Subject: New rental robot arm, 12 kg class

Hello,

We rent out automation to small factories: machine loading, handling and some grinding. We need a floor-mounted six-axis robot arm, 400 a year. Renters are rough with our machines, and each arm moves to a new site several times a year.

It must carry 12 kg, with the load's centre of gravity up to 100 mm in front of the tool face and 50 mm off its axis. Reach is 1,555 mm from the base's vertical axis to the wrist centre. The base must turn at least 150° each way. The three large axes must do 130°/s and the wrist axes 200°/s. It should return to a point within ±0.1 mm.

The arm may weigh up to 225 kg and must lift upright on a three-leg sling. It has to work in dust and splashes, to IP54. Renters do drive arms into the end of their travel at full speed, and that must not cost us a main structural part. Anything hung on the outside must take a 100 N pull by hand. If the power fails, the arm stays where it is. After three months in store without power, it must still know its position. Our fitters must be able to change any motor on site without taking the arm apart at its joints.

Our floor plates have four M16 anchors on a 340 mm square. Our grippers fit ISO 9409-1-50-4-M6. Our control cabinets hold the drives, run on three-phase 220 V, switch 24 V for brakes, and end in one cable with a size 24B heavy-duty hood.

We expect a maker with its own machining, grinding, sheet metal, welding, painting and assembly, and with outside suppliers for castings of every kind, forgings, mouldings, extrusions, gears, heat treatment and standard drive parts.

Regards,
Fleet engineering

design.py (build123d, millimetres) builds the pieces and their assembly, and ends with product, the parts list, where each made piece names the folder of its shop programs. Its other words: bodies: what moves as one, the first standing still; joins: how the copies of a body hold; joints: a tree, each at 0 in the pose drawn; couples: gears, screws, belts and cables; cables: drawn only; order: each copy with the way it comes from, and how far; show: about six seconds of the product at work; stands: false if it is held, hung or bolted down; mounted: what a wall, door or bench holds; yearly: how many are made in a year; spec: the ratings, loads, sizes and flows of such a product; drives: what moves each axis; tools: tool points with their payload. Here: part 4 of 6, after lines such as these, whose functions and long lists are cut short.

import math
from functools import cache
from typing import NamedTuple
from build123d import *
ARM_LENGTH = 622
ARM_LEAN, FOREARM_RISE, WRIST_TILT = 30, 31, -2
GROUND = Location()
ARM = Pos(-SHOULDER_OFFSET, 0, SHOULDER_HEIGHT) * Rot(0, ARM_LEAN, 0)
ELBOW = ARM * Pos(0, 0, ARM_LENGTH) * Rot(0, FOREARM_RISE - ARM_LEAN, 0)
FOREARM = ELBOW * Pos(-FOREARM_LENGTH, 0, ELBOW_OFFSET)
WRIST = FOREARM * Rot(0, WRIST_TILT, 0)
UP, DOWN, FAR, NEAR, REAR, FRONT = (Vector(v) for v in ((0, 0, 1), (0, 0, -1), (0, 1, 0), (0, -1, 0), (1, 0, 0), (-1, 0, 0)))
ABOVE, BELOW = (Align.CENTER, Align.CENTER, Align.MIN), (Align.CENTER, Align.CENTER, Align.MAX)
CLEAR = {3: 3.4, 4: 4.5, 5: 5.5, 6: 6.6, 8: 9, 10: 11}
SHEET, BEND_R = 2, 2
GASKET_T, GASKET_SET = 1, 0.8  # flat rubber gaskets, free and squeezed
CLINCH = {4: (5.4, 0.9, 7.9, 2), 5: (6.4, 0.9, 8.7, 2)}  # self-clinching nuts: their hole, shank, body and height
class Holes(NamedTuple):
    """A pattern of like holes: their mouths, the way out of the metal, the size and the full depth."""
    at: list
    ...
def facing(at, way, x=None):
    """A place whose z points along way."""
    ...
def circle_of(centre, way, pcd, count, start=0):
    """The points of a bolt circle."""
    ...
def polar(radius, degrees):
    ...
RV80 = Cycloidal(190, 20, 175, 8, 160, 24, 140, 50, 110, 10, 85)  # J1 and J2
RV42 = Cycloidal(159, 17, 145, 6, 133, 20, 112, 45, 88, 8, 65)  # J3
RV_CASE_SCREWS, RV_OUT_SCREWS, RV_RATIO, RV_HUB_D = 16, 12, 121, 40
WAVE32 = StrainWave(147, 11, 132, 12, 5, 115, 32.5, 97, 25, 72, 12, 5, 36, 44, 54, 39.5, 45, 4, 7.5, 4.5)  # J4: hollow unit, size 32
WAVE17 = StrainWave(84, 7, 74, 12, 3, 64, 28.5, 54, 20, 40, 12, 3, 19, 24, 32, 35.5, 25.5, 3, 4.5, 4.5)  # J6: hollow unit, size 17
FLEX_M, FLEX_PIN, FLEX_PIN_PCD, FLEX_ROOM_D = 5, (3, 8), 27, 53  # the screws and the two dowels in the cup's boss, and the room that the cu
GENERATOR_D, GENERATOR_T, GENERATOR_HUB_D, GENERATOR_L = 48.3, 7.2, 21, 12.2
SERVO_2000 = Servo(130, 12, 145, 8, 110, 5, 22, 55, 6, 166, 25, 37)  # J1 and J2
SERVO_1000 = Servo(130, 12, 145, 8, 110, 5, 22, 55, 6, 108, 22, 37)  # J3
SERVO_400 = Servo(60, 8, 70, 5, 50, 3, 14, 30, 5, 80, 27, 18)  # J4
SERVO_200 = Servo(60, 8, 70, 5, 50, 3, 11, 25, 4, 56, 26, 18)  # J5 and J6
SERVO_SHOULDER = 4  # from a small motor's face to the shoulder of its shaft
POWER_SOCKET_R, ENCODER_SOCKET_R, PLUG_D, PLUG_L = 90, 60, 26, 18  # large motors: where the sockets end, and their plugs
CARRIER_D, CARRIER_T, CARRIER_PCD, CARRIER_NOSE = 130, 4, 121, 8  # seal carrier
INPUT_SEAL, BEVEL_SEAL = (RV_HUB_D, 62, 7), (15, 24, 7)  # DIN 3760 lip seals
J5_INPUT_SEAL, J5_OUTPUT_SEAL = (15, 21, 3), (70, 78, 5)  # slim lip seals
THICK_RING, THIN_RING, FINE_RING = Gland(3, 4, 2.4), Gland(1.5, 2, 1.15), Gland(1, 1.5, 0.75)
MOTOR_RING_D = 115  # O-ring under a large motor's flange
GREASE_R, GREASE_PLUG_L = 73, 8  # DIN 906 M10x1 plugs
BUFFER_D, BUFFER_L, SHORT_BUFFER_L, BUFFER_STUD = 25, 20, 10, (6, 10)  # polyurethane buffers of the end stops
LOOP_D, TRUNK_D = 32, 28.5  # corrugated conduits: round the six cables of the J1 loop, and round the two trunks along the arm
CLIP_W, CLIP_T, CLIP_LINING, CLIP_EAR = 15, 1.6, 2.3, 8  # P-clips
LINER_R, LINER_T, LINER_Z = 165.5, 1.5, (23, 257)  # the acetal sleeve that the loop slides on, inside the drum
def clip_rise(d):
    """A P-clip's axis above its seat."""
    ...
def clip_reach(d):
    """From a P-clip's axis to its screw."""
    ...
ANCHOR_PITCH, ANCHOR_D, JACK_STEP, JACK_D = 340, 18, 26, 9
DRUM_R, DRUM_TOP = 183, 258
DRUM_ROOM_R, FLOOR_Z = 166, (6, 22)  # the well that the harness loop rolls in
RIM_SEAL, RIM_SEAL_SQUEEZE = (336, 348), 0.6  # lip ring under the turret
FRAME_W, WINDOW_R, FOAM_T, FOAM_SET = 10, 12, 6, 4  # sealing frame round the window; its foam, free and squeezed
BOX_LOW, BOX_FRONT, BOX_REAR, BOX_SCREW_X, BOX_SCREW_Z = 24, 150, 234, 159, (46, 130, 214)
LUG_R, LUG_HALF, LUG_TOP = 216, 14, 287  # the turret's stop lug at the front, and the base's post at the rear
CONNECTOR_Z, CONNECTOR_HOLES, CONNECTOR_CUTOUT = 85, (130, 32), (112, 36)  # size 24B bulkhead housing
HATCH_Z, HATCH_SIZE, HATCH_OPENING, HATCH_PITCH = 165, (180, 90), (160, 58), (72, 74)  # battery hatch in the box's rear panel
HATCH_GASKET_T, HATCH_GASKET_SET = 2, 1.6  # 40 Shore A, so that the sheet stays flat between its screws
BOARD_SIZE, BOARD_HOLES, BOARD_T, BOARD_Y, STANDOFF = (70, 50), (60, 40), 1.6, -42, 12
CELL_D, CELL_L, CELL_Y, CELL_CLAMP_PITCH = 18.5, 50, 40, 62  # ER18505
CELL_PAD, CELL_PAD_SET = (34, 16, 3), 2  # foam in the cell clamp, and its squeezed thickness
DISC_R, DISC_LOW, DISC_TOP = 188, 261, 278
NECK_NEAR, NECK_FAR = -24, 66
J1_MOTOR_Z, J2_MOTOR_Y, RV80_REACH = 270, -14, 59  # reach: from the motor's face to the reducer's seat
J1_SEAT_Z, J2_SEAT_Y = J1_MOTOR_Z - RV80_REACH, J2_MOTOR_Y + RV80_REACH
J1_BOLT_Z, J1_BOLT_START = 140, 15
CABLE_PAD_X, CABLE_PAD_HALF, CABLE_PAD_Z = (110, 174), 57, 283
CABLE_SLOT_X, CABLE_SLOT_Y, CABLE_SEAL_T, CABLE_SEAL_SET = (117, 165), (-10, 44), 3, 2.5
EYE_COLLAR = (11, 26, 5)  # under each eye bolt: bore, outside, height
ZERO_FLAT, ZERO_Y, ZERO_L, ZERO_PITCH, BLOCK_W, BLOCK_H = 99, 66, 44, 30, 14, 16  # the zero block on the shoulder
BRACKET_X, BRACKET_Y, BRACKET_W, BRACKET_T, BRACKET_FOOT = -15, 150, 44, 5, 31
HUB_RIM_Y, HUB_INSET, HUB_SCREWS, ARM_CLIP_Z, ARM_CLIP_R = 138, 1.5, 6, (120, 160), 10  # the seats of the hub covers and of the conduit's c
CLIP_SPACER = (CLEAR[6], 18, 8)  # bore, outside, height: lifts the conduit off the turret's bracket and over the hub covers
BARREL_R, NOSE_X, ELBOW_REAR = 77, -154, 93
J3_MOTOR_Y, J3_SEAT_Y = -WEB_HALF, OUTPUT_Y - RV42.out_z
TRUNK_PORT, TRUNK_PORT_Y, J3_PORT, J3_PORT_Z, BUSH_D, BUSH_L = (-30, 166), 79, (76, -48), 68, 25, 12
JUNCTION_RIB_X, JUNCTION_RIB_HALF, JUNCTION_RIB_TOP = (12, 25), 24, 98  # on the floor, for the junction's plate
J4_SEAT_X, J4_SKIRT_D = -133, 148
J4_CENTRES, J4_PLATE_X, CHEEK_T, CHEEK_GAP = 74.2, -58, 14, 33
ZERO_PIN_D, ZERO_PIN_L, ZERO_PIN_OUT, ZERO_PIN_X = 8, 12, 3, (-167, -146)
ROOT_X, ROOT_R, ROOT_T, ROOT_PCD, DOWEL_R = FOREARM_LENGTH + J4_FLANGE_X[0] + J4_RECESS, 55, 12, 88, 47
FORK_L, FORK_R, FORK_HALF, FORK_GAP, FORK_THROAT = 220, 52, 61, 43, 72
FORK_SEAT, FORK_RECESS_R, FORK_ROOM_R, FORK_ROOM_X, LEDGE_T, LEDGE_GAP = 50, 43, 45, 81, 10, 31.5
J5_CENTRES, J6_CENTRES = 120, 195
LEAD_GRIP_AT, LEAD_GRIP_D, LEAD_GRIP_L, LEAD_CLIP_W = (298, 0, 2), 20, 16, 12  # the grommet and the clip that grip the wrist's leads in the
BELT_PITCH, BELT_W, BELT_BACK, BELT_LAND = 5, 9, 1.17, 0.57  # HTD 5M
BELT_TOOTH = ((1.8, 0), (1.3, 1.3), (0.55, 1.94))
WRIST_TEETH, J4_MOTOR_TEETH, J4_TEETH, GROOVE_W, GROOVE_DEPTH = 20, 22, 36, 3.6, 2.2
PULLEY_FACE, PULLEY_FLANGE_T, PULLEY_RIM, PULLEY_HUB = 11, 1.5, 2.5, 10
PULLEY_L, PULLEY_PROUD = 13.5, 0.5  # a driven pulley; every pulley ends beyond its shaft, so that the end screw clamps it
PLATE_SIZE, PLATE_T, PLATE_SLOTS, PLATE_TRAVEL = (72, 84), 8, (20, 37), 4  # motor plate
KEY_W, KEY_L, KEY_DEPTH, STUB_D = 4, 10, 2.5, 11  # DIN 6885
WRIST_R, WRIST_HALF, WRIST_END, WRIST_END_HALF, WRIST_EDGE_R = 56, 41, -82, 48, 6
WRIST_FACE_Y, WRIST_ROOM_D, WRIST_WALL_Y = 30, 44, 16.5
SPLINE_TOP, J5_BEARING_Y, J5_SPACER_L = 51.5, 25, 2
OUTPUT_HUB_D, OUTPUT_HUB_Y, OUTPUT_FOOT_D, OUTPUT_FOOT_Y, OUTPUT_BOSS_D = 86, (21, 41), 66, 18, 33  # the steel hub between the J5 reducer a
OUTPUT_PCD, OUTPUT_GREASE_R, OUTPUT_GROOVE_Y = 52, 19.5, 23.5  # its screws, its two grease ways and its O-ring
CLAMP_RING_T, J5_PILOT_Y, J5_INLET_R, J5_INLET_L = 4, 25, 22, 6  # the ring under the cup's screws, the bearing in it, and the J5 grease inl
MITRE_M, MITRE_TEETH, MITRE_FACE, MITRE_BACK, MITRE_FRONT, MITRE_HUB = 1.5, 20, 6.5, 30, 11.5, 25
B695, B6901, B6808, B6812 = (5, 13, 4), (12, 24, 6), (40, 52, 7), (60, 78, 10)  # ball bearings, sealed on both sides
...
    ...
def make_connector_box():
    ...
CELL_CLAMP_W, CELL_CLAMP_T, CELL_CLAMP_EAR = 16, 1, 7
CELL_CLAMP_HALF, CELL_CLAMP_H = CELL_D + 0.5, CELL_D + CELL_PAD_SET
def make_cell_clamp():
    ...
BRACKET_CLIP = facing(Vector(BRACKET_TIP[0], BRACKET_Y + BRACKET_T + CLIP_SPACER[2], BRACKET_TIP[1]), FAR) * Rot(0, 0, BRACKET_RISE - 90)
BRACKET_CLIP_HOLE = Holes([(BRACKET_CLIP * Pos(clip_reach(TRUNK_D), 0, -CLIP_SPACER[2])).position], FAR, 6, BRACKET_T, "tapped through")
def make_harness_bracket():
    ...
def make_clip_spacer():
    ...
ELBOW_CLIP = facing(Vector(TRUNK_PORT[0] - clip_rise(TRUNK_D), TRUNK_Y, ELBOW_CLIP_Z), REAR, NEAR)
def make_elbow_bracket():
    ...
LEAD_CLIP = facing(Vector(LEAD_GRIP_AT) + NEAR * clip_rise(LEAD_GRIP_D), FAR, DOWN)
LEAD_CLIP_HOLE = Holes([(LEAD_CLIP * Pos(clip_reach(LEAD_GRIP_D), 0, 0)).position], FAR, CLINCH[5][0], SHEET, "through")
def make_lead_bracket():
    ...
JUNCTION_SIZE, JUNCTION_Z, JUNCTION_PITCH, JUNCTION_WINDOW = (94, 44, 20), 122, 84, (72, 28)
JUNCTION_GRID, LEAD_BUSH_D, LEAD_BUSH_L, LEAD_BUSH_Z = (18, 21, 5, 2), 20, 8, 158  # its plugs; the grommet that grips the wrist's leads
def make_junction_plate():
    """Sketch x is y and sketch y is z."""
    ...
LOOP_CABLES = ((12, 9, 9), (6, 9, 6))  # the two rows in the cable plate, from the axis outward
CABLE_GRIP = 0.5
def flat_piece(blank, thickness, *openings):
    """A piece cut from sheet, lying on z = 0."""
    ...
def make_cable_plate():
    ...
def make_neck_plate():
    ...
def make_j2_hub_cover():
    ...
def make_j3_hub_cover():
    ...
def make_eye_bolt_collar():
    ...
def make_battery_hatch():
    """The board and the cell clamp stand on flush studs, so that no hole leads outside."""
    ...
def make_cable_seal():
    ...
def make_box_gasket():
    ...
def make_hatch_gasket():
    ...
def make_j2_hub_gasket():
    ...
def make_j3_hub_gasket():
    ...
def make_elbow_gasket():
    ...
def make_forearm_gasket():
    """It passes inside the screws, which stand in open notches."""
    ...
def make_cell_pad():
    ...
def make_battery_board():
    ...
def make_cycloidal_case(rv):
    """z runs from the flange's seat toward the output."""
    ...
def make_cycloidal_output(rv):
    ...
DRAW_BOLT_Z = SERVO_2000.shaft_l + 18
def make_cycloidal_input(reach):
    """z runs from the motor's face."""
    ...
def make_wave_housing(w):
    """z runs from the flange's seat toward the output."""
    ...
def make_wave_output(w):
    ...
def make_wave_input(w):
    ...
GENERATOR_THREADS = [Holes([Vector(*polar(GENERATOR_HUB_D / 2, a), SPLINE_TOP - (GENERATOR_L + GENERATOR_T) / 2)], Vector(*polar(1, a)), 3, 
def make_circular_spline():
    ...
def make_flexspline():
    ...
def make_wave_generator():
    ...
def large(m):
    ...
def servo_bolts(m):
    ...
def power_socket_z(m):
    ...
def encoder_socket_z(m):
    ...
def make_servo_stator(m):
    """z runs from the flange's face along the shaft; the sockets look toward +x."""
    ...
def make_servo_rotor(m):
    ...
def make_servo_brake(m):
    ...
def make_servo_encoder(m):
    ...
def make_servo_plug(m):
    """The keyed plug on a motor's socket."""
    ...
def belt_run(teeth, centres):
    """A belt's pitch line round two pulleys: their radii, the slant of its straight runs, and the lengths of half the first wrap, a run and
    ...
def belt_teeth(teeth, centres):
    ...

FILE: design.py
def make_belt(teeth, centres):
    """Round two pulleys of so many teeth, at the origin and at x = centres."""
    r0, r1, slant, (first, run, second) = belt_run(teeth, centres)
    half, count = first + run + second, belt_teeth(teeth, centres)

    def along(s, out):
        """A point so far along the pitch line from behind the first pulley, and so far outside it."""
        side, s = (1, s) if s <= half else (-1, 2 * half - s)
        if s < first:
            x, y = polar(r0 + out, 180 - math.degrees(s / r0))
        elif s < first + run:
            x, y, _ = Vector(polar(r0 + out, 90 + math.degrees(slant))) + Vector(polar(s - first, math.degrees(slant)))
        else:
            x, y, _ = Vector(polar(r1 + out, math.degrees((half - s) / r1))) + REAR * centres
        return x, side * y

    tooth = [(-u, h) for u, h in BELT_TOOTH] + list(BELT_TOOTH[::-1])
    with BuildPart() as belt:
        with BuildSketch(Plane.XY.offset(-BELT_W / 2)):
            add(Rot(0, 0, -90) * tapered_slot(r0 + BELT_BACK, r1 + BELT_BACK, centres))
            add(outline(*[along((k + 0.5) * 2 * half / count + u, -BELT_LAND - h) for k in range(count) for u, h in tooth][::-1]), mode=Mode.SUBTRACT)
        extrude(amount=BELT_W)
    return belt.part


def make_mitre_gear():
    """The cone's apex is the origin; the hub lies toward +z."""
    cone, backlash, angle = MITRE_M * MITRE_TEETH / math.sqrt(2), 0.15, math.radians(20)
    toe = 1 - MITRE_FACE / cone

    def on_cone(height, share=1.0):
        return 2 * share * (cone + height) / math.sqrt(2), share * (cone - height) / math.sqrt(2)

    def flank(r):  # the involute of the back cone's spur gear
        pressure = math.acos(min(cone * math.cos(angle) / r, 1))
        half = (math.pi * MITRE_M / 2 + backlash) / (2 * cone) + math.tan(pressure) - pressure - math.tan(angle) + angle
        return r * math.sin(half), r * math.cos(half) - cone

    side = [flank(cone + MITRE_M * h) for h in (-1.25, -0.8, -0.3, 0.2, 0.7, 1.3)]
    pitch_line = Vector(1, 0, 1).normalized()
    ends = [Plane(origin=pitch_line * cone * k, x_dir=FAR, z_dir=-pitch_line) * outline(*[(s * x * k, y * k) for s, run in ((1, side), (-1, side[::-1])) for x, y in run]) for k in (toe - 0.1, 1.1)]
    gap = loft(ends, ruled=True)
    with BuildPart() as gear:
        revolved([(STUB_D, MITRE_FRONT), (on_cone(-1.6 * MITRE_M, toe)[0], MITRE_FRONT), on_cone(MITRE_M, toe), on_cone(MITRE_M), (MITRE_HUB, MITRE_M * MITRE_TEETH - MITRE_HUB / 2), (MITRE_HUB, MITRE_BACK), (STUB_D, MITRE_BACK)])
        with PolarLocations(0, MITRE_TEETH):
            add(gap, mode=Mode.SUBTRACT)
        hub_keyway(STUB_D, KEY_W)
    return gear.part


def make_bearing_ring(size, outer):
    bore_d, outside, width = size
    split_d = bore_d + (outside - bore_d) * 0.32
    return plain_ring(split_d + 0.2, outside, width) if outer else plain_ring(bore_d, split_d, width)


def make_thin_bearing_ring(size, outer):
    """The row of balls is a rib on the inner ring, which runs in the outer ring's race."""
    bore_d, outside, width = size
    play, back = (0.04, outside) if outer else (0, bore_d)
    land, crest, half = (bore_d + outside) / 2 + 2 * play, (bore_d + 3 * outside) / 4 + 2 * play, width / 5 + play
    with BuildPart() as ring:
        revolved([(back, 0), (land, 0), (land, width / 2 - half), (crest, width / 2 - half), (crest, width / 2 + half), (land, width / 2 + half), (land, width), (back, width)])
    return ring.part


def make_lip_seal(size):
    """The air side lies on z = 0."""
    d, outside, w = size
    room = outside - d
    with BuildPart() as seal:
        revolved([(d + 0.45 * w, 0), (outside - 1, 0), (outside, 0.1 * w), (outside, w), (d + 0.75 * room, w), (d + 0.72 * room, 0.28 * w), (d + 0.6 * w, 0.28 * w), (d + 0.65 * w, 0.95 * w), (d + 0.45 * w, 0.95 * w), (d, 0.72 * w)])
    return seal.part


def make_rim_seal():
    """The lip is drawn free; the turret presses it down."""
    (inside, outside), gap = RIM_SEAL, DISC_LOW - DRUM_TOP
    with BuildPart() as seal:
        revolved([(inside, 0), (outside, 0), (outside, gap / 3), (inside + 4, gap / 3), (outside, gap + RIM_SEAL_SQUEEZE), (outside - 3, gap + RIM_SEAL_SQUEEZE), (inside, gap / 3)])
    return seal.part


def make_o_ring(inside_d, gland=THICK_RING):
    with BuildPart() as ring:
        Torus((inside_d + gland.cord) / 2, gland.cord / 2)
    return ring.part


def make_buffer(length):
    """Its stud points down from z = 0."""
    d, stud = BUFFER_STUD
    with BuildPart() as buffer:
        revolved([(0, -stud), (d - 1, -stud), (d, C - stud), (d, 0), (BUFFER_D, 0), (BUFFER_D, length - 2), (BUFFER_D - 4, length), (0, length)])
    return buffer.part


def make_circlip(size):
    groove, thickness, back, lug = size
    with BuildPart() as clip:
        with BuildSketch():
            Circle(groove / 2)
            with Locations((0, -0.2 * back)):
                Circle(groove / 2 - 0.8 * back, mode=Mode.SUBTRACT)
            with Locations((0, -groove / 2 + 1.2)):
                Rectangle(2.6 * lug, lug - 1.2, align=(Align.CENTER, Align.MIN))
            Circle(groove / 2, mode=Mode.INTERSECT)
            Rectangle(1.2 * lug, groove, align=(Align.CENTER, Align.MAX), mode=Mode.SUBTRACT)
        extrude(amount=thickness)
    return clip.part


def make_key():
    """It lies along z in a shaft, toward +x."""
    with BuildPart() as key:
        with BuildSketch(Plane.YZ.offset(STUB_D / 2 - KEY_DEPTH)):
            SlotOverall(KEY_L, KEY_W, rotation=90)
        extrude(amount=KEY_W)
    return key.part


HEADS = {"ISO4762": {3: (5.5, 3, 2.5), 4: (7, 4, 3), 5: (8.5, 5, 4), 6: (10, 6, 5), 8: (13, 8, 6), 10: (16, 10, 8)}, "ISO7380": {3: (5.7, 1.65, 2), 4: (7.6, 2.2, 2.5), 5: (9.5, 2.75, 3), 6: (10.5, 3.3, 4)}}


NUT_M4, SET_SCREW_L, STUD_L = (7, 4, 3.2), 5, 8
WASHER_M8, SPRING_WASHER_M5 = (8.4, 16, 1.6), (5.1, 9.2, 1.2)


def hex_socket(z, flats, depth):
    with BuildSketch(Plane.XY.offset(z)) as socket:
        RegularPolygon(flats / 2, 6, major_radius=False)
    extrude(socket.sketch, amount=-depth, mode=Mode.SUBTRACT)


@cache
def make_screw(standard, d, length):
    head, high, flats = HEADS[standard][d]
    crown = [(head, 0.9 * high), (0.9 * head, high)] if standard == "ISO4762" else [(head, 0.15 * high), (0.8 * head, 0.62 * high), (0.48 * head + 0.3, high)]
    with BuildPart() as screw:
        revolved([(0, -length), (0.8 * d, -length), (d, 0.1 * d - length), (d, 0), (head, 0), *crown, (0, high)])
        hex_socket(high, flats, 0.55 * high)
    return screw.part


def hexagon(flats, bore_d, length):
    with BuildPart() as nut:
        with BuildSketch():
            RegularPolygon(flats / 2, 6, major_radius=False)
            Circle(bore_d / 2, mode=Mode.SUBTRACT)
        extrude(amount=length)
    return nut.part


def make_set_screw(d, length):
    with BuildPart() as screw:
        revolved([(0, -length), (d - 2 * C, -length), (d, C - length), (d, 0), (0, 0)])
        hex_socket(0, d / 2, 2)
    return screw.part


def make_clinch_nut(d):
    shank_d, shank_l, body_d, high = CLINCH[d]
    with BuildPart() as nut:
        revolved([(d, -shank_l), (shank_d, -shank_l), (shank_d, 0), (body_d, 0), (body_d, high), (d, high)])
    return nut.part


def make_stud(d):
    with BuildPart() as stud:
        revolved([(0, 0), (d, 0), (d, STUD_L - 0.12 * d), (0.77 * d, STUD_L), (0, STUD_L)])
    return stud.part


RING_TERMINAL_HOLE = 5.3  # hole in the ring
RING_TERMINAL_B = 9.5  # ring's outer diameter
RING_TERMINAL_T = 1  # ring thickness
RING_TERMINAL_F = 8.3  # from the stud's axis to the sleeve
RING_TERMINAL_H = 13.5  # sleeve length
RING_TERMINAL_BARREL = 5.6  # barrel's outer diameter; its bore is BARREL - 2 T
RING_TERMINAL_BARRELL = 6.2  # barrel length
RING_TERMINAL_SLEEVE = 6.7  # sleeve diameter before crimping


def make_ring_terminal_terminal():
    with BuildPart() as terminal:
        with BuildSketch():
            Circle(RING_TERMINAL_B / 2)
            with Locations((RING_TERMINAL_F / 2 - 0.1, 0)):
                Rectangle(RING_TERMINAL_F - 0.2, 0.85 * RING_TERMINAL_BARREL)  # the neck, which runs into the barrel
            Circle(RING_TERMINAL_HOLE / 2, mode=Mode.SUBTRACT)
        extrude(amount=RING_TERMINAL_T)
        with BuildSketch(Plane.YZ.offset(RING_TERMINAL_F - 0.8)):
            with Locations((0, RING_TERMINAL_BARREL / 2)):
                Circle(RING_TERMINAL_BARREL / 2)
                Circle(RING_TERMINAL_BARREL / 2 - RING_TERMINAL_T, mode=Mode.SUBTRACT)
        extrude(amount=RING_TERMINAL_BARRELL)
    return terminal.part


def make_ring_terminal_sleeve():
    with BuildPart() as sleeve:
        with BuildSketch(Plane.YZ.offset(RING_TERMINAL_F)):
            with Locations((0, RING_TERMINAL_BARREL / 2)):
                Circle(RING_TERMINAL_SLEEVE / 2)
                Circle(RING_TERMINAL_BARREL / 2 + 0.03, mode=Mode.SUBTRACT)
        extrude(amount=RING_TERMINAL_H)
        fillet(sleeve.edges().filter_by(GeomType.CIRCLE).group_by(Axis.X)[-1].sort_by(SortBy.RADIUS)[-1], 0.2)
    return sleeve.part


def make_pin(d, length):
    with BuildPart() as pin:
        Cylinder(d / 2, length, align=ABOVE)
        chamfer(pin.edges().filter_by(GeomType.CIRCLE), d / 10)
    return pin.part


def make_grease_plug():
    with BuildPart() as plug:
        Cylinder(5, GREASE_PLUG_L, align=BELOW)
        hex_socket(0, 5, 4)
    return plug.part


NIPPLE = (5.5, 7, 3)  # DIN 3405 A M6: length of its thread, width and height of its hexagon


def make_grease_nipple():
    length, flats, height = NIPPLE
    with BuildPart() as nipple:
        revolved([(0, -length), (J5_INLET.d - 2 * C, -length), (J5_INLET.d, C - length), (J5_INLET.d, 0), (0, 0)])
        with BuildSketch() as head:
            RegularPolygon(flats / 2, 6, major_radius=False)
        extrude(head.sketch, amount=height)
        with Locations((0, 0, height)):
            Cone(1, 2.5, 1.5, align=BELOW, mode=Mode.SUBTRACT)
    return nipple.part


EYE = (10, 17, 25, 8, 45, 25)  # DIN 580 M10: thread, its length, collar, its height, ring outside and inside


def make_eye_bolt():
    d, length, collar, high, outside, inside = EYE
    with BuildPart() as bolt:
        revolved([(0, -length), (d - 2, -length), (d, 1 - length), (d, 0), (collar, 0), (collar, high / 2), (6, high), (0, high)])
        with Locations(Location((0, 0, outside / 2 + 0.5), (90, 0, 0))):
            Torus((outside + inside) / 4, (outside - inside) / 4)
    return bolt.part


def make_p_clip(d, width=CLIP_W, hole=6.4):
    """Round a conduit of that diameter, which runs along y; its screw lies toward +x."""
    with BuildPart() as clip:
        with BuildSketch(side_plane(0)):
            with Locations((0, clip_rise(d))):
                Circle(clip_rise(d))
            Rectangle(clip_reach(d) + width / 2, CLIP_T, align=(Align.MIN, Align.MIN))
            with Locations((0, clip_rise(d))):
                Circle(d / 2, mode=Mode.SUBTRACT)
        extrude(amount=width / 2, both=True)
        drill(Holes([Vector(clip_reach(d), 0, CLIP_T)], UP, hole, CLIP_T))
    return clip.part


BUSH_GRIP, GRIP_L = 0.6, 20
MOTOR_PAIR, TRUNK_PAIR, THIN = (9, 6), (12, 9), 5  # power and signal cables, and the wrist's leads
LOOP_PACK = (((6.85, 0), (8.35, 247), (8.35, 180)), ((9.85, 296), (8.35, 113), (9.85, 64)))  # radius and angle of each cable in the loop's conduit
LEAD_R, LEAD_ANGLES = 5.5, (18, 90, 162, 234, 306)


def bush_holes(pair):
    """Where two cables lie side by side across a bush."""
    return (-pair[1] / 2 - 0.2, pair[0] / 2 + 0.2)


def pair_holes(pair):
    return [(d, (x, 0)) for d, x in zip(pair, bush_holes(pair))]


LOOP_HOLES = [(d, polar(*at)) for row, places in zip(LOOP_CABLES, LOOP_PACK) for d, at in zip(row, places)]
LEAD_HOLES = [(THIN - CABLE_GRIP, polar(LEAD_R, a)) for a in LEAD_ANGLES]


def make_cable_bush(d, length, holes, collar=2):
    """A split rubber bush that is squeezed into a hole or a clip of that diameter; it lies below z = 0."""
    outside = d + BUSH_GRIP
    with BuildPart() as bush:
        revolved([(0, -length), (d - 1, -length), (outside, 1 - length), (outside, 0), *([(d + 2 * collar, 0), (d + 2 * collar, collar)] if collar else []), (0, collar)])
        drill(*[Holes([Vector(*at, collar)], UP, size, length + collar) for size, at in holes])
    return bush.part


def make_blanking_plug():
    with BuildPart() as plug:
        revolved([(0, -8), (JACK_D - 1, -8), (JACK_D + BUSH_GRIP, -7), (JACK_D + BUSH_GRIP, 0), (JACK_D + 3, 0), (JACK_D + 2, 1), (0, 1)])
    return plug.part


CONNECTOR_DEPTH, CONNECTOR_FLANGE_T = 14, 4


def connector_flange():
    with BuildSketch() as flange:
        RectangleRounded(CONNECTOR_HOLES[0] + 11, CONNECTOR_HOLES[1] + 11, 4)
        with GridLocations(*CONNECTOR_HOLES, 2, 2):
            Circle(CLEAR[4] / 2, mode=Mode.SUBTRACT)
    return flange.sketch


def make_connector_gasket():
    return flat_piece(connector_flange(), GASKET_T, on_centre_line(0, CONNECTOR_CUTOUT, 2))


def make_main_connector():
    """The flange's underside is z = 0."""
    with BuildPart() as housing:
        extrude(connector_flange(), amount=CONNECTOR_FLANGE_T, dir=UP)
        with BuildSketch():
            RectangleRounded(118, 43, 5)
        extrude(amount=27)
        with BuildSketch(Plane.XY.offset(27)):
            RectangleRounded(108, 35, 3)
        extrude(amount=-8, mode=Mode.SUBTRACT)
        with BuildSketch(Plane.XY.offset(-CONNECTOR_DEPTH)):  # the inserts
            RectangleRounded(104, 32, 2)
        extrude(amount=CONNECTOR_DEPTH + 24)
        with BuildSketch(Plane.XY.offset(24)):
            with GridLocations(7.5, 14, 12, 2):
                Circle(1.8)
        extrude(amount=-8, mode=Mode.SUBTRACT)
        for s in (-1, 1):  # the two latches
            extrude(side_plane(0) * outline((s * 40, 12), (s * 56, 12), (s * 60, 30), (s * 57, 36), (s * 46, 34), radius=2), amount=24, both=True)
        with BuildSketch(Plane.XY.offset(27)):
            RectangleRounded(108, 43, 3)
        extrude(amount=10, mode=Mode.SUBTRACT)
    return housing.part


def make_cell():
    with BuildPart() as cell:
        Cylinder(CELL_D / 2, CELL_L)
        fillet(cell.edges().filter_by(GeomType.CIRCLE), 1)
    return cell.part


JUNCTION_THREADS = Holes([Vector(s * JUNCTION_PITCH / 2, 0, 0) for s in (-1, 1)], DOWN, 4, 10)


def make_junction():
    with BuildPart() as block:
        with BuildSketch():
            RectangleRounded(*JUNCTION_SIZE[:2], 3)
        extrude(amount=JUNCTION_SIZE[2] - 8)
        with BuildSketch():  # its plugs
            with GridLocations(*JUNCTION_GRID):
                RectangleRounded(JUNCTION_GRID[0] - 2, JUNCTION_GRID[1] - 2, 1.5)
        extrude(amount=JUNCTION_SIZE[2])
        drill(JUNCTION_THREADS)
    return block.part


USER_THREAD_L = 12


def make_user_socket():
    with BuildPart() as socket:
        revolved([(0, -USER_THREAD_L), (16, -USER_THREAD_L), (16, 0), (15, 0), (15, 9), (19, 9), (19, 17), (17, 18), (0, 18)])
        with BuildSketch():
            RegularPolygon(9, 6, major_radius=False)
        extrude(amount=4)
    return socket.part


# ================================================================ where everything sits
def seats(frame, holes, rise=0.0):
    """The places of the screws or plugs in a hole pattern, so far above its mouths."""
    return [frame * facing(p + holes.way * rise, holes.way) for p in holes.at]


def up(frame, z):
    return frame * Pos(0, 0, z)


def in_groove(frame, g):
    """The place of the O-ring in a face groove."""
    return frame * facing(g.at + g.way * (THICK_RING.cord / 2 - THICK_RING.depth), g.way)


def in_bore(frame, groove):
    """The place of the O-ring in the groove of a bore."""
    return frame * facing(groove.at - groove.way * groove.depth / 2, groove.way)


def in_clip(clip, d, along=0.0):
    """A place on the axis of a P-clip; its z points away from the base, along the harness."""
    return clip * facing((0, -along, clip_rise(d)), NEAR, REAR)


FLIP = Rot(180, 0, 0)

# The motors of J1 to J6, and their reducers.
J1_MOTOR, J1_UNIT = facing((0, 0, J1_MOTOR_Z), DOWN), facing((0, 0, J1_SEAT_Z), DOWN)
J1_OUTPUT = J1_UNIT * Rot(0, 0, J1_BOLT_START)
J2_MOTOR, J2_UNIT, J2_OUTPUT = facing(on_shoulder(J2_MOTOR_Y), FAR, DOWN), facing(on_shoulder(J2_SEAT_Y), FAR), ARM * facing(FAR * J2_SEAT_Y, FAR)
J3_MOTOR, J3_UNIT, J3_OUTPUT = ELBOW * facing(FAR * J3_MOTOR_Y, FAR, DOWN), ELBOW * facing(FAR * J3_SEAT_Y, FAR), ARM * facing((0, J3_SEAT_Y, ARM_LENGTH), FAR)
J4_MOTOR, J4_UNIT = ELBOW * J4_MOTOR_AT, ELBOW * facing(on_j4(J4_SEAT_X), FRONT)
J5_MOTOR, J5_UNIT, J5_OUTPUT = FOREARM * facing((J5_CENTRES, FORK_SEAT, 0), FAR), FOREARM * facing(Vector(), FAR), WRIST * facing(Vector(), FAR)
J6_MOTOR, J6_UNIT = FOREARM * facing((J6_CENTRES, -FORK_SEAT, 0), NEAR), WRIST * facing(on_j6(WRIST_END), DOWN)
LARGE_MOTORS, BELT_MOTORS = (J1_MOTOR, J2_MOTOR, J3_MOTOR), (J4_MOTOR, J5_MOTOR, J6_MOTOR)
J4_FLANGE, TOOL = up(J4_UNIT, WAVE32.out_z), up(J6_UNIT, WAVE17.out_z)
HOLLOW_PULLEY, J4_INPUT = ELBOW * facing(on_j4(J4_SEAT_X + WAVE32.input_z), REAR) * Rot(0, 0, 180 / J4_TEETH), J4_UNIT * Rot(0, 0, -180 / J4_TEETH)
BEVEL, PINION, SUPPORT = FOREARM * facing(Vector(), NEAR), WRIST * facing(Vector(), DOWN) * Rot(0, 0, 180 / MITRE_TEETH - WRIST_TILT), FOREARM * facing(Vector(), NEAR)
SLEEVE = WRIST * facing(Vector(), NEAR)
J6_INPUT = up(PINION, -WRIST_END)
J4_PULLEY, *MOTOR_PULLEYS = [up(motor, SERVO_SHOULDER) for motor in BELT_MOTORS]
WRIST_PULLEYS = [up(J5_UNIT, PULLEY_Y), up(BEVEL, PULLEY_Y)]
J4_PULLEY_END = up(J4_PULLEY, J4_MOTOR_PULLEY_L)
WRIST_PULLEY_ENDS = [end for driving, driven in zip(MOTOR_PULLEYS, WRIST_PULLEYS) for end in (up(driving, WRIST_MOTOR_PULLEY_L), up(driven, PULLEY_L))]
BELT_SIZES = [((J4_MOTOR_TEETH, J4_TEETH), J4_CENTRES), ((WRIST_TEETH, WRIST_TEETH), J5_CENTRES), ((WRIST_TEETH, WRIST_TEETH), J6_CENTRES)]
BELTS = [end * Pos(-centres, 0, -PULLEY_FACE / 2) for end, centres in zip((J4_PULLEY_END, *WRIST_PULLEY_ENDS[::2]), (0, J5_CENTRES, J6_CENTRES))]


def plug_places(motor, m):
    """The power plug and the encoder plug of a motor."""
    reach = (POWER_SOCKET_R, ENCODER_SOCKET_R) if large(m) else (m.frame / 2 + 2,) * 2
    return [motor * facing((x, 0, z), REAR) for x, z in zip(reach, (power_socket_z(m), encoder_socket_z(m)))]


LARGE_PLUGS = [p for motor, m in zip(LARGE_MOTORS, (SERVO_2000, SERVO_2000, SERVO_1000)) for p in plug_places(motor, m)]
SMALL_PLUGS = [p for motor, m in zip(BELT_MOTORS, (SERVO_400, SERVO_200, SERVO_200)) for p in plug_places(motor, m)]

# Each cam stands at half its throw.
CAMS = [ELBOW * facing(J4_CAM_HOLE.at[0], REAR, DOWN)] + [FOREARM * facing(h.at[0], h.way, REAR * h.way.Y) for h in (J5_SIDE["cam"], J6_SIDE["cam"])]

J1_BUFFERS = [facing(J1_BUFFER_HOLE.at[0] + FAR * (way.Y - 1) * LUG_HALF, way) for way in (FAR, NEAR)]
BUFFERS = J1_BUFFERS + [p for h in J2_BUFFER_HOLES for p in seats(GROUND, h)] + seats(ARM, J3_BUFFER_HOLES[0])
SHORT_BUFFER = seats(ARM, J3_BUFFER_HOLES[1])[0]
ZERO_BLOCK = facing(on_shoulder(ZERO_Y) + UP * ZERO_FLAT, UP)
NECK_COVER = side_plane(NECK_NEAR).location
HUB_GASKETS = [ARM * facing((0, HUB_RIM_Y, z), FAR) for z, _ in ARM_ENDS]
FOREARM_GASKETS = [FOREARM * facing(way * FORK_HALF, way) for way in (FAR, NEAR)]
FOREARM_COVERS = [up(gasket, GASKET_SET) for gasket in FOREARM_GASKETS]
ELBOW_COVER = ELBOW * Pos(GASKET_SET, 0, 0)
TRUNK_CLIPS = [BRACKET_CLIP, *[ARM * facing((0, HUB_RIM_Y + CLIP_SPACER[2], z), FAR) for z in ARM_CLIP_Z], ELBOW * ELBOW_CLIP]
CLIP_SPACERS = seats(GROUND, BRACKET_CLIP_HOLE) + seats(ARM, ARM_CLIP_HOLES)
TRUNK_GRIPS = [in_clip(clip, TRUNK_D, GRIP_L / 2) for clip in TRUNK_CLIPS[::3]]
LOOP_GRIPS = [in_clip(clip, LOOP_D, GRIP_L / 2) for clip in LOOP_CLIPS[::2]]
MOTOR_BUSHES = [facing(NECK_PORT.at[0] + NEAR * SHEET, NEAR, UP), ELBOW * facing(Vector(*J3_PORT, J3_PORT_Z), DOWN, NEAR)]
TRUNK_BUSH = ELBOW * facing(TRUNK_HOLE.at[0], FAR, DOWN)
JUNCTION_X = JUNCTION_RIB_X[1] + SHEET
JUNCTION_PLATE, JUNCTION, LEAD_BUSH = [ELBOW * facing(at, REAR) for at in ((JUNCTION_RIB_X[1], 0, 0), (JUNCTION_X, 0, JUNCTION_Z), (JUNCTION_X, 0, LEAD_BUSH_Z))]
LEAD_GRIP = FOREARM * facing(Vector(LEAD_GRIP_AT) + REAR * LEAD_GRIP_L / 2, REAR)
SPLINE_RINGS = [up(J5_UNIT, face + side * (FINE_RING.depth - FINE_RING.cord / 2)) for face, side in ((SPLINE_LOW, -1), (SPLINE_TOP, 1))]
MOTOR_RINGS = [in_groove(frame, drive["groove"]) for frame, drive in ((GROUND, J1_DRIVE), (GROUND, J2_DRIVE), (ELBOW, J3_DRIVE))]

GREASE_PLUGS = (seats(GROUND, J1_INLET) + seats(GROUND, J2_INLET) + seats(ELBOW, J3_INLET) + seats(GROUND, J1_OUTLET[1], -1) + seats(ARM, ARM_OUTLETS)
                + seats(WRIST, WRIST_INLET[1], -0.5) + seats(WRIST, WRIST_OUTLET[1], -1))
EYE_BOLTS = [Pos(p + UP * EYE_COLLAR[2]) * Rot(0, 0, -25) for p in EYE_HOLES.at]
ZERO_PIN = seats(J4_FLANGE, FLANGE_PIN_HOLE, ZERO_PIN_OUT - ZERO_PIN_L)[0]
SET_SCREWS = [p for h in GENERATOR_THREADS for p in seats(J5_UNIT, h, STUB / 2 + SET_SCREW_L - GENERATOR_HUB_D / 2)]


def on_panel(points, x, way=REAR):
    """Places in a plane along the connector box's rear panel."""
    return [facing((x, y, z), way) for y, z in points]


HATCH_X, CONNECTOR_X = BOX_REAR + HATCH_GASKET_SET, BOX_REAR + GASKET_SET
MAIN_CONNECTOR = on_panel([(0, CONNECTOR_Z)], CONNECTOR_X)[0]
BOARD = on_panel([(BOARD_Y, HATCH_Z)], HATCH_X - STANDOFF, FRONT)[0] * Rot(0, 0, 180)
CELL_CLAMP = on_panel([(CELL_Y, HATCH_Z)], HATCH_X, FRONT)[0]
CELLS = [Pos(HATCH_X - CELL_D / 2, CELL_Y + s * CELL_D / 2, HATCH_Z) for s in (-1, 1)]
EARTH_TERMINAL = facing(EARTH_STUD_HOLE.at[0], UP)


def case_seats(unit, holes, w):
    return [unit * Pos(p) for p in circle_of((0, 0, w.flange_t), UP, w.case_pcd, holes, 180 / holes)]


# All screws but the earth screws take medium-strength thread locker, which also seals the threads that go through a wall.
CAP, BUTTON = "ISO4762", "ISO7380"
SCREWS = {
    "Earth screw": (CAP, 8, 16, seats(GROUND, EARTH_HOLES, WASHER_M8[2])),
    "Earth terminal screw": (CAP, 5, 10, [up(EARTH_TERMINAL, RING_TERMINAL_T + SPRING_WASHER_M5[2])]),
    "Box screw": (CAP, 5, 10, [p for holes in BOX_HOLES for p in seats(GROUND, holes, BOX_PLAY + SHEET)]),
    "Connector screw": (CAP, 4, 10, on_panel(CONNECTOR_POINTS, CONNECTOR_X + CONNECTOR_FLANGE_T)),
    "Hatch screw": (BUTTON, 4, 8, on_panel(HATCH_POINTS, HATCH_X + SHEET)),
    "Board screw": (BUTTON, 3, 6, on_panel(STANDOFF_POINTS, HATCH_X - STANDOFF - BOARD_T, FRONT)),
    "Zero block screw": (CAP, 4, 16, seats(ZERO_BLOCK, ZERO_SINKS, -ZERO_SINKS.depth)),
    "Carrier screw": (CAP, 4, 12, [p for motor in LARGE_MOTORS for p in seats(motor, CARRIER_THROUGH)]),
    "Large case screw": (CAP, 8, 35, case_seats(J1_UNIT, RV_CASE_SCREWS, RV80) + case_seats(J2_UNIT, RV_CASE_SCREWS, RV80)),
    "Large output screw": (CAP, 10, 35, [facing(p - UP * J1_OUT_HOLES.depth, DOWN) for p in J1_OUT_HOLES.at] + seats(ARM, ARM_OUT_HOLES[0])),
    "Large motor screw": (CAP, 8, 25, [motor * facing(p, DOWN) for motor in LARGE_MOTORS for p in servo_bolts(SERVO_2000)]),  # those in the turret's cup take a socket bit on a 450 extension bar
    "Input gear screw": (CAP, 6, 30, [up(motor, DRAW_BOLT_Z) for motor in LARGE_MOTORS]),
    "Cable plate screw": (BUTTON, 5, 12, seats(GROUND, CABLE_PLATE_HOLES, CABLE_SEAL_SET + SHEET)),
    "Neck plate screw": (BUTTON, 4, 8, seats(GROUND, NECK_PLATE_HOLES, SHEET)),
    "Bracket screw": (CAP, 6, 14, seats(GROUND, BRACKET_HOLES, BRACKET_T) + seats(ELBOW, ELBOW_BRACKET_HOLES, BRACKET_T)),
    "Clip screw": (BUTTON, 6, 10, [clip * Pos(clip_reach(d), 0, CLIP_T) for clips, d in ((TRUNK_CLIPS[3:], TRUNK_D), (LOOP_CLIPS, LOOP_D)) for clip in clips]),
    "Long clip screw": (BUTTON, 6, 20, [up(spacer, CLIP_SPACER[2] + CLIP_T) for spacer in CLIP_SPACERS]),
    "Liner screw": (BUTTON, 4, 8, [p for holes in LINER_HOLES for p in seats(GROUND, holes)] + seats(GROUND, TRACK_HOLES, LINER_T)),
    "Lead clip screw": (BUTTON, 5, 8, seats(FOREARM, LEAD_CLIP_HOLE, CLIP_T)),
    "Lead bracket screw": (CAP, 4, 10, seats(FOREARM, LEAD_BRACKET_HOLES, SHEET)),
    "Hub cover screw": (BUTTON, 4, 8, [p for holes in HUB_COVER_HOLES for p in seats(ARM, holes, GASKET_SET + SHEET)]),
    "J3 case screw": (CAP, 6, 30, case_seats(J3_UNIT, RV_CASE_SCREWS, RV42)),
    "J3 output screw": (CAP, 8, 30, seats(ARM, ARM_OUT_HOLES[1])),
    "J4 case screw": (CAP, 5, 20, case_seats(J4_UNIT, WAVE32.case_n, WAVE32)),
    "Hollow pulley screw": (CAP, 4, 30, seats(HOLLOW_PULLEY, HOLLOW_THROUGH)),
    "Small motor screw": (CAP, 5, 16, [motor * facing(p, DOWN) for motor in BELT_MOTORS for p in servo_bolts(SERVO_200)]),
    "Motor plate screw": (CAP, 4, 16, seats(ELBOW, J4_PLATE_HOLES, PLATE_T) + seats(FOREARM, J5_SIDE["plate"], PLATE_T) + seats(FOREARM, J6_SIDE["plate"], PLATE_T)),
    "End screw": (BUTTON, 4, 10, [up(p, WASHER_T) for p in [J4_PULLEY_END] + WRIST_PULLEY_ENDS] + [up(p, MITRE_FRONT - WASHER_T) * FLIP for p in (BEVEL, PINION)]),
    "Cam screw": (CAP, 4, 25, [up(cam, CAM_H) for cam in CAMS]),
    "Junction screw": (BUTTON, 4, 10, [up(p, SHEET) for p in seats(JUNCTION, JUNCTION_THREADS)]),
    "Junction plate screw": (CAP, 5, 14, seats(ELBOW, JUNCTION_PLATE_HOLES, SHEET)),
    "Elbow cover screw": (CAP, 4, 12, seats(ELBOW_COVER, ELBOW_COVER_THROUGH)),
    "J4 output screw": (CAP, 5, 16, seats(J4_FLANGE, FLANGE_SINKS, -FLANGE_SINKS.depth)),
    "Cable tube screw": (BUTTON, 3, 10, seats(up(J4_FLANGE, FLANGE_FLOOR), TUBE_THROUGH)),
    "Forearm screw": (CAP, 5, 20, [FOREARM * facing(p + FRONT * ROOT_T, FRONT) for p in ROOT_POINTS]),
    "J5 carrier screw": (CAP, 3, 12, seats(J5_UNIT, J5_CARRIER_THROUGH)),
    "J5 spline screw": (CAP, 3, 16, seats(J5_UNIT, SPLINE_THROUGH)),  # class 12.9, 2 N m
    "Support cap screw": (CAP, 3, 12, seats(SUPPORT, SUPPORT_THROUGH)),
    "J5 output screw": (CAP, FLEX_M, 14, seats(J5_OUTPUT, CLAMP_THROUGH)),  # class 12.9, 9 N m
    "J5 hub screw": (CAP, 4, 12, seats(J5_OUTPUT, OUTPUT_SINKS, -OUTPUT_SINKS.depth)),  # class 12.9, 4.5 N m
    "Sleeve screw": (CAP, 4, 12, seats(SLEEVE, SLEEVE_THROUGH)),
    "J6 case screw": (CAP, 3, 12, case_seats(J6_UNIT, WAVE17.case_n, WAVE17)),
    "Pinion screw": (CAP, 3, 8, seats(PINION, PINION_THROUGH)),
    "Tool flange screw": (CAP, 3, 16, seats(TOOL, TOOL_SINKS, -TOOL_SINK)),
    "Forearm cover screw": (CAP, 4, 12, [p for cover in FOREARM_COVERS for p in seats(cover, FOREARM_COVER_HOLES)]),
}


def screws(name):
    *size, places = SCREWS[name]
    return [place * make_screw(*size) for place in places]


if __name__ == "__main__":
    seal_carrier, motor_plate, tension_cam, wrist_pulley, wrist_motor_pulley = make_seal_carrier(), make_motor_plate(), make_tension_cam(), make_wrist_pulley(), make_wrist_motor_pulley()
    wrist_pulley_washer, end_washer, shaft_spacer, forearm_cover = make_wrist_pulley_washer(), make_end_washer(), make_shaft_spacer(), make_forearm_cover()
    large_case, large_output, mitre_gear = make_cycloidal_case(RV80), make_cycloidal_output(RV80), make_mitre_gear()
    assembly = Compound(children=[
        GROUND * make_base(),  # Base-1
        GROUND * make_loop_liner(),  # Loop liner-1
        Pos(0, 0, FLOOR_Z[1]) * make_loop_track(),  # Loop track-1
        GROUND * make_connector_box(),  # Connector box-1
        Plane.YZ.offset(BOX_INSIDE - FOAM_T).location * make_box_gasket(),  # Box gasket-1
        Plane.YZ.offset(HATCH_X).location * make_battery_hatch(),  # Battery hatch-1
        Plane.YZ.offset(BOX_REAR).location * make_hatch_gasket(),  # Hatch gasket-1
        BOARD * make_battery_board(),  # Battery board-1
        CELL_CLAMP * make_cell_clamp(),  # Cell clamp-1
        up(CELL_CLAMP, CELL_CLAMP_H - CELL_PAD[2]) * make_cell_pad(),  # Cell pad-1
        GROUND * make_turret(),  # Turret-1
        Pos(0, 0, CABLE_PAD_Z) * make_cable_seal(),  # Cable seal-1
        Pos(0, 0, CABLE_PAD_Z + CABLE_SEAL_SET) * make_cable_plate(),  # Cable plate-1
        NECK_COVER * make_neck_plate(),  # Neck plate-1
        GROUND * make_harness_bracket(),  # Harness bracket-1
        ZERO_BLOCK * make_zero_block(),  # Zero block-1
        *[place * seal_carrier for place in LARGE_MOTORS],  # Seal carrier
        ARM * make_lower_arm(),  # Lower arm-1
        up(HUB_GASKETS[0], GASKET_SET) * make_j2_hub_cover(),  # J2 hub cover-1
        up(HUB_GASKETS[1], GASKET_SET) * make_j3_hub_cover(),  # J3 hub cover-1
        HUB_GASKETS[0] * make_j2_hub_gasket(),  # J2 hub gasket-1
        HUB_GASKETS[1] * make_j3_hub_gasket(),  # J3 hub gasket-1
        *[place * make_clip_spacer() for place in CLIP_SPACERS],  # Clip spacer
        ELBOW * make_elbow_housing(),  # Elbow housing-1
        ELBOW_COVER * make_elbow_cover(),  # Elbow cover-1
        ELBOW * Plane.YZ.offset(ELBOW_REAR).location * make_elbow_gasket(),  # Elbow gasket-1
        ELBOW * make_elbow_bracket(),  # Elbow bracket-1
        JUNCTION_PLATE * make_junction_plate(),  # Junction plate-1
        HOLLOW_PULLEY * make_hollow_pulley(),  # Hollow pulley-1
        J4_PULLEY * make_j4_motor_pulley(),  # J4 motor pulley-1
        J4_PULLEY_END * make_j4_pulley_washer(),  # J4 pulley washer-1
        *[place * motor_plate for place in BELT_MOTORS],  # Motor plate
        *[place * tension_cam for place in CAMS],  # Tension cam
        J4_FLANGE * make_forearm_flange(),  # Forearm flange-1
        up(J4_FLANGE, FLANGE_FLOOR) * make_cable_tube(),  # Cable tube-1
        FOREARM * make_forearm(),  # Forearm-1
        FOREARM * make_lead_bracket(),  # Lead bracket-1
        *[place * forearm_cover for place in FOREARM_COVERS],  # Forearm cover
        *[place * make_forearm_gasket() for place in FOREARM_GASKETS],  # Forearm gasket
        *[place * wrist_pulley for place in WRIST_PULLEYS],  # Wrist pulley
        *[place * wrist_motor_pulley for place in MOTOR_PULLEYS],  # Wrist motor pulley
        *[place * wrist_pulley_washer for place in WRIST_PULLEY_ENDS],  # Wrist pulley washer
        J5_UNIT * make_j5_bearing_carrier(),  # J5 bearing carrier-1
        J5_UNIT * make_j5_input_cover(),  # J5 input cover-1
        J5_UNIT * make_j5_input_shaft(),  # J5 input shaft-1
        up(J5_UNIT, PULLEY_Y - J5_SPACER_L) * make_j5_spacer(),  # J5 spacer-1
        SUPPORT * make_support_cap(),  # Support cap-1
        up(SUPPORT, SHIM_Y) * make_support_shim(),  # Support shim-1
        WRIST * make_wrist_housing(),  # Wrist housing-1
        J5_OUTPUT * make_j5_output_hub(),  # J5 output hub-1
        J5_OUTPUT * make_j5_clamp_ring(),  # J5 clamp ring-1
        SLEEVE * make_bevel_sleeve(),  # Bevel sleeve-1
        BEVEL * make_bevel_shaft(),  # Bevel shaft-1
        *[place * shaft_spacer for place in (up(BEVEL, MITRE_BACK), up(BEVEL, SLEEVE_BEARING[1]), up(PINION, MITRE_BACK))],  # Shaft spacer
        PINION * make_pinion_shaft(),  # Pinion shaft-1
        *[up(place, MITRE_FRONT - WASHER_T) * end_washer for place in (BEVEL, PINION)],  # End washer
        TOOL * make_tool_flange(),  # Tool flange-1
        *[place * large_case for place in (J1_UNIT, J2_UNIT)],  # Large reducer case
        *[place * large_output for place in (J1_OUTPUT, J2_OUTPUT)],  # Large reducer output
        *[place * make_cycloidal_input(RV80_REACH) for place in (J1_MOTOR, J2_MOTOR)],  # Large reducer input
        J3_UNIT * make_cycloidal_case(RV42),  # J3 reducer case-1
        J3_OUTPUT * make_cycloidal_output(RV42),  # J3 reducer output-1
        J3_MOTOR * make_cycloidal_input(J3_SEAT_Y - J3_MOTOR_Y),  # J3 reducer input-1
        J4_UNIT * make_wave_housing(WAVE32),  # J4 reducer housing-1
        J4_UNIT * make_wave_output(WAVE32),  # J4 reducer output-1
        J4_INPUT * make_wave_input(WAVE32),  # J4 reducer input-1
        J5_UNIT * make_circular_spline(),  # J5 reducer spline-1
        J5_OUTPUT * make_flexspline(),  # J5 reducer output-1
        J5_UNIT * make_wave_generator(),  # J5 reducer input-1
        J6_UNIT * make_wave_housing(WAVE17),  # J6 reducer housing-1
        J6_UNIT * make_wave_output(WAVE17),  # J6 reducer output-1
        J6_INPUT * make_wave_input(WAVE17),  # J6 reducer input-1
        *[place * make_servo_stator(SERVO_2000) for place in (J1_MOTOR, J2_MOTOR)],  # Large motor stator
        *[place * make_servo_rotor(SERVO_2000) for place in (J1_MOTOR, J2_MOTOR)],  # Large motor rotor
        *[place * make_servo_brake(SERVO_2000) for place in (J1_MOTOR, J2_MOTOR)],  # Large motor brake
        *[place * make_servo_encoder(SERVO_2000) for place in (J1_MOTOR, J2_MOTOR)],  # Large motor encoder
        J3_MOTOR * make_servo_stator(SERVO_1000),  # J3 motor stator-1
        J3_MOTOR * make_servo_rotor(SERVO_1000),  # J3 motor rotor-1
        J3_MOTOR * make_servo_brake(SERVO_1000),  # J3 motor brake-1
        J3_MOTOR * make_servo_encoder(SERVO_1000),  # J3 motor encoder-1
        J4_MOTOR * make_servo_stator(SERVO_400),  # J4 motor stator-1
        J4_MOTOR * make_servo_rotor(SERVO_400),  # J4 motor rotor-1
        J4_MOTOR * make_servo_brake(SERVO_400),  # J4 motor brake-1
        J4_MOTOR * make_servo_encoder(SERVO_400),  # J4 motor encoder-1
        *[place * make_servo_stator(SERVO_200) for place in (J5_MOTOR, J6_MOTOR)],  # Wrist motor stator
        *[place * make_servo_rotor(SERVO_200) for place in (J5_MOTOR, J6_MOTOR)],  # Wrist motor rotor
        *[place * make_servo_brake(SERVO_200) for place in (J5_MOTOR, J6_MOTOR)],  # Wrist motor brake
        *[place * make_servo_encoder(SERVO_200) for place in (J5_MOTOR, J6_MOTOR)],  # Wrist motor encoder
        *[place * make_servo_plug(SERVO_2000) for place in LARGE_PLUGS],  # Large motor plug
        *[place * make_servo_plug(SERVO_200) for place in SMALL_PLUGS],  # Small motor plug
        BELTS[0] * make_belt(*BELT_SIZES[0]),  # J4 belt-1
        BELTS[1] * make_belt(*BELT_SIZES[1]),  # J5 belt-1
        BELTS[2] * make_belt(*BELT_SIZES[2]),  # J6 belt-1
        *[place * mitre_gear for place in (BEVEL, PINION)],  # Mitre gear
        *[up(shaft, z) * make_key() for shaft, keys in ((BEVEL, BEVEL_KEYS), (PINION, PINION_KEYS), (J5_UNIT, J5_KEYS)) for z in keys],  # Key
        *[up(BEVEL, z) * make_bearing_ring(B6901, False) for z in (SLEEVE_BEARING[0], BEVEL_COLLAR[1])],  # Bevel bearing inner ring
        *[up(BEVEL, z) * make_bearing_ring(B6901, True) for z in (SLEEVE_BEARING[0], BEVEL_COLLAR[1])],  # Bevel bearing outer ring
        up(J5_UNIT, J5_BEARING_Y) * make_thin_bearing_ring(B6812, False),  # Wrist bearing inner ring-1
        up(J5_UNIT, J5_BEARING_Y) * make_thin_bearing_ring(B6812, True),  # Wrist bearing outer ring-1
        up(J5_UNIT, INPUT_BEARING_Y) * make_bearing_ring(B6901, False),  # J5 input bearing inner ring-1
        up(J5_UNIT, INPUT_BEARING_Y) * make_bearing_ring(B6901, True),  # J5 input bearing outer ring-1
        up(J5_UNIT, J5_PILOT_Y) * make_bearing_ring(B695, False),  # J5 pilot bearing inner ring-1
        up(J5_UNIT, J5_PILOT_Y) * make_bearing_ring(B695, True),  # J5 pilot bearing outer ring-1
        up(SUPPORT, SUPPORT_Y) * make_thin_bearing_ring(B6808, False),  # Support bearing inner ring-1
        up(SUPPORT, SUPPORT_Y) * make_thin_bearing_ring(B6808, True),  # Support bearing outer ring-1
        up(BEVEL, SLEEVE_BEARING[0] - CIRCLIP_24[1]) * make_circlip(CIRCLIP_24),  # Bevel circlip-1
        up(J5_UNIT, J5_CIRCLIP_Y) * make_circlip(CIRCLIP_24),  # J5 circlip-1
        *[up(place, CARRIER_NOSE + 1) * make_lip_seal(INPUT_SEAL) for place in LARGE_MOTORS],  # Input seal
        up(BEVEL, BEVEL_COLLAR[0] + BEVEL_SEAL[2]) * FLIP * make_lip_seal(BEVEL_SEAL),  # Bevel seal-1
        up(J5_UNIT, INPUT_BEARING_Y) * FLIP * make_lip_seal(J5_INPUT_SEAL),  # J5 input seal-1
        up(J5_OUTPUT, OUTPUT_HUB_Y[1]) * FLIP * make_lip_seal(J5_OUTPUT_SEAL),  # J5 output seal-1

        Pos(0, 0, DRUM_TOP) * make_rim_seal(),  # Rim seal-1
        *[up(place, CARRIER_GROOVE_Z) * make_o_ring(SERVO_2000.pilot_d - 2 * THICK_RING.cord) for place in LARGE_MOTORS],  # Carrier O-ring
        *[up(place, -RV80.pilot_l / 2) * make_o_ring(RV80.body_d - 2 * THICK_RING.cord) for place in (J1_UNIT, J2_UNIT)],  # Large case O-ring
        up(J3_UNIT, -RV42.pilot_l / 2) * make_o_ring(RV42.body_d - 2 * THICK_RING.cord),  # J3 case O-ring-1
        *[place * make_o_ring(MOTOR_RING_D) for place in MOTOR_RINGS],  # Motor O-ring
        *[place * make_o_ring(RV80.out_ring_d) for place in (in_groove(GROUND, J1_GROOVE), in_groove(ARM, ARM_GROOVES[0]))],  # Large output O-ring
        in_groove(ARM, ARM_GROOVES[1]) * make_o_ring(RV42.out_ring_d),  # J3 output O-ring-1
        in_bore(ELBOW, J4_GROOVE) * make_o_ring(WAVE32.body_d, THIN_RING),  # J4 O-ring-1
        in_bore(WRIST, J6_GROOVE) * make_o_ring(WAVE17.body_d, THIN_RING),  # J6 O-ring-1
        up(SLEEVE, SLEEVE_GROOVE_Z) * make_o_ring(WRIST_ROOM_D - 2 * THIN_RING.cord, THIN_RING),  # Sleeve O-ring-1
        up(J5_OUTPUT, OUTPUT_GROOVE_Y) * make_o_ring(OUTPUT_HUB_D - 2 * THIN_RING.cord, THIN_RING),  # J5 hub O-ring-1
        *[place * make_o_ring(SPLINE_RING_D - 2 * FINE_RING.cord, FINE_RING) for place in SPLINE_RINGS],  # J5 spline O-ring
        *[place * make_buffer(BUFFER_L) for place in BUFFERS],  # Buffer
        SHORT_BUFFER * make_buffer(SHORT_BUFFER_L),  # Short buffer-1
        *[place * make_grease_plug() for place in GREASE_PLUGS],  # Grease plug
        seats(ELBOW, SIDE_PLUG_HOLE)[0] * make_grease_plug(),  # Test port plug-1
        seats(J5_UNIT, J5_INLET)[0] * make_grease_nipple(),  # J5 grease nipple-1
        *[place * make_eye_bolt() for place in EYE_BOLTS],  # Eye bolt
        *[Pos(p) * make_eye_bolt_collar() for p in EYE_HOLES.at],  # Eye bolt collar
        *[place * make_blanking_plug() for place in seats(GROUND, PIN_HOLES, -2) + seats(GROUND, FLOOR_HOLES)],  # Blanking plug
        ZERO_PIN * make_pin(ZERO_PIN_D, ZERO_PIN_L),  # Zero pin-1
        seats(TOOL, TOOL_CLOCK_HOLE, -TOOL_CLOCK_HOLE.depth)[0] * make_pin(*CLOCK_PIN),  # Tool flange pin-1
        *[place * make_pin(*FLEX_PIN) for place in seats(J5_OUTPUT, FLEX_PIN_HOLES, -FLEX_PIN_HOLES.depth)],  # J5 output pin
        *[place * make_set_screw(3, SET_SCREW_L) for place in SET_SCREWS],  # Set screw
        *[place * make_pin(DOWEL_D, 2 * FLANGE_DOWELS.depth) for place in seats(J4_FLANGE, FLANGE_DOWELS, -FLANGE_DOWELS.depth)],  # Forearm dowel
        MAIN_CONNECTOR * make_main_connector(),  # Main connector-1
        up(MAIN_CONNECTOR, -GASKET_SET) * make_connector_gasket(),  # Connector gasket-1
        *[place * make_clinch_nut(4) for place in on_panel(CONNECTOR_POINTS + HATCH_POINTS, BOX_INSIDE, FRONT)],  # Clinch nut
        seats(FOREARM, LEAD_CLIP_HOLE, -SHEET)[0] * FLIP * make_clinch_nut(5),  # Lead clip nut-1
        *[place * make_stud(3) for place in on_panel(STANDOFF_POINTS, HATCH_X + SHEET, FRONT)],  # Board stud
        *[place * make_stud(4) for place in on_panel(CELL_CLAMP_POINTS, HATCH_X + SHEET, FRONT)],  # Cell clamp stud
        EARTH_TERMINAL * make_ring_terminal_terminal(),  # Earth terminal-1
        EARTH_TERMINAL * make_ring_terminal_sleeve(),  # Earth terminal sleeve-1
        up(EARTH_TERMINAL, RING_TERMINAL_T) * plain_ring(*SPRING_WASHER_M5),  # Earth terminal washer-1
        *[place * make_cell() for place in CELLS],  # Cell
        *[place * hexagon(5.5, 3, STANDOFF) for place in on_panel(STANDOFF_POINTS, HATCH_X, FRONT)],  # Standoff
        JUNCTION * make_junction(),  # Junction-1
        FOREARM * Pos(USER_HOLE.at[0]) * make_user_socket(),  # User socket-1
        *[place * make_p_clip(TRUNK_D) for place in TRUNK_CLIPS],  # Harness clip
        *[place * make_p_clip(LOOP_D) for place in LOOP_CLIPS],  # Loop clip
        FOREARM * LEAD_CLIP * make_p_clip(LEAD_GRIP_D, LEAD_CLIP_W, 5.3),  # Lead clip-1
        *[place * make_cable_bush(TRUNK_D, GRIP_L, pair_holes(TRUNK_PAIR), 0) for place in TRUNK_GRIPS],  # Trunk grip
        *[place * make_cable_bush(LOOP_D, GRIP_L, LOOP_HOLES, 0) for place in LOOP_GRIPS],  # Loop grip
        LEAD_BUSH * make_cable_bush(LEAD_BUSH_D, LEAD_BUSH_L, LEAD_HOLES),  # Lead bush-1
        LEAD_GRIP * make_cable_bush(LEAD_GRIP_D, LEAD_GRIP_L, LEAD_HOLES, 0),  # Lead grip-1
        *[place * make_cable_bush(BUSH_D, BUSH_L, pair_holes(MOTOR_PAIR)) for place in MOTOR_BUSHES],  # Motor cable bush
        TRUNK_BUSH * make_cable_bush(BUSH_D, BUSH_L, pair_holes(TRUNK_PAIR)),  # Trunk bush-1
        *[place * hexagon(*NUT_M4) for place in on_panel(CELL_CLAMP_POINTS, HATCH_X - CELL_CLAMP_T, FRONT)],  # Cell clamp nut
        *[place * plain_ring(*WASHER_M8) for place in seats(GROUND, EARTH_HOLES)],  # Earth washer
        *screws("Earth screw"),  # Earth screw
        *screws("Earth terminal screw"),  # Earth terminal screw
        *screws("Box screw"),  # Box screw
        *screws("Connector screw"),  # Connector screw
        *screws("Hatch screw"),  # Hatch screw
        *screws("Board screw"),  # Board screw
        *screws("Zero block screw"),  # Zero block screw
        *screws("Carrier screw"),  # Carrier screw
        *screws("Large case screw"),  # Large case screw
        *screws("Large output screw"),  # Large output screw
        *screws("Large motor screw"),  # Large motor screw
        *screws("Input gear screw"),  # Input gear screw
        *screws("Cable plate screw"),  # Cable plate screw
        *screws("Neck plate screw"),  # Neck plate screw
        *screws("Bracket screw"),  # Bracket screw
        *screws("Clip screw"),  # Clip screw
        *screws("Long clip screw"),  # Long clip screw
        *screws("Liner screw"),  # Liner screw
        *screws("Lead clip screw"),  # Lead clip screw
        *screws("Lead bracket screw"),  # Lead bracket screw
        *screws("Hub cover screw"),  # Hub cover screw
        *screws("J3 case screw"),  # J3 case screw
        *screws("J3 output screw"),  # J3 output screw
        *screws("J4 case screw"),  # J4 case screw
        *screws("Hollow pulley screw"),  # Hollow pulley screw
        *screws("Small motor screw"),  # Small motor screw
        *screws("Motor plate screw"),  # Motor plate screw
        *screws("End screw"),  # End screw
        *screws("Junction screw"),  # Junction screw
        *screws("Junction plate screw"),  # Junction plate screw
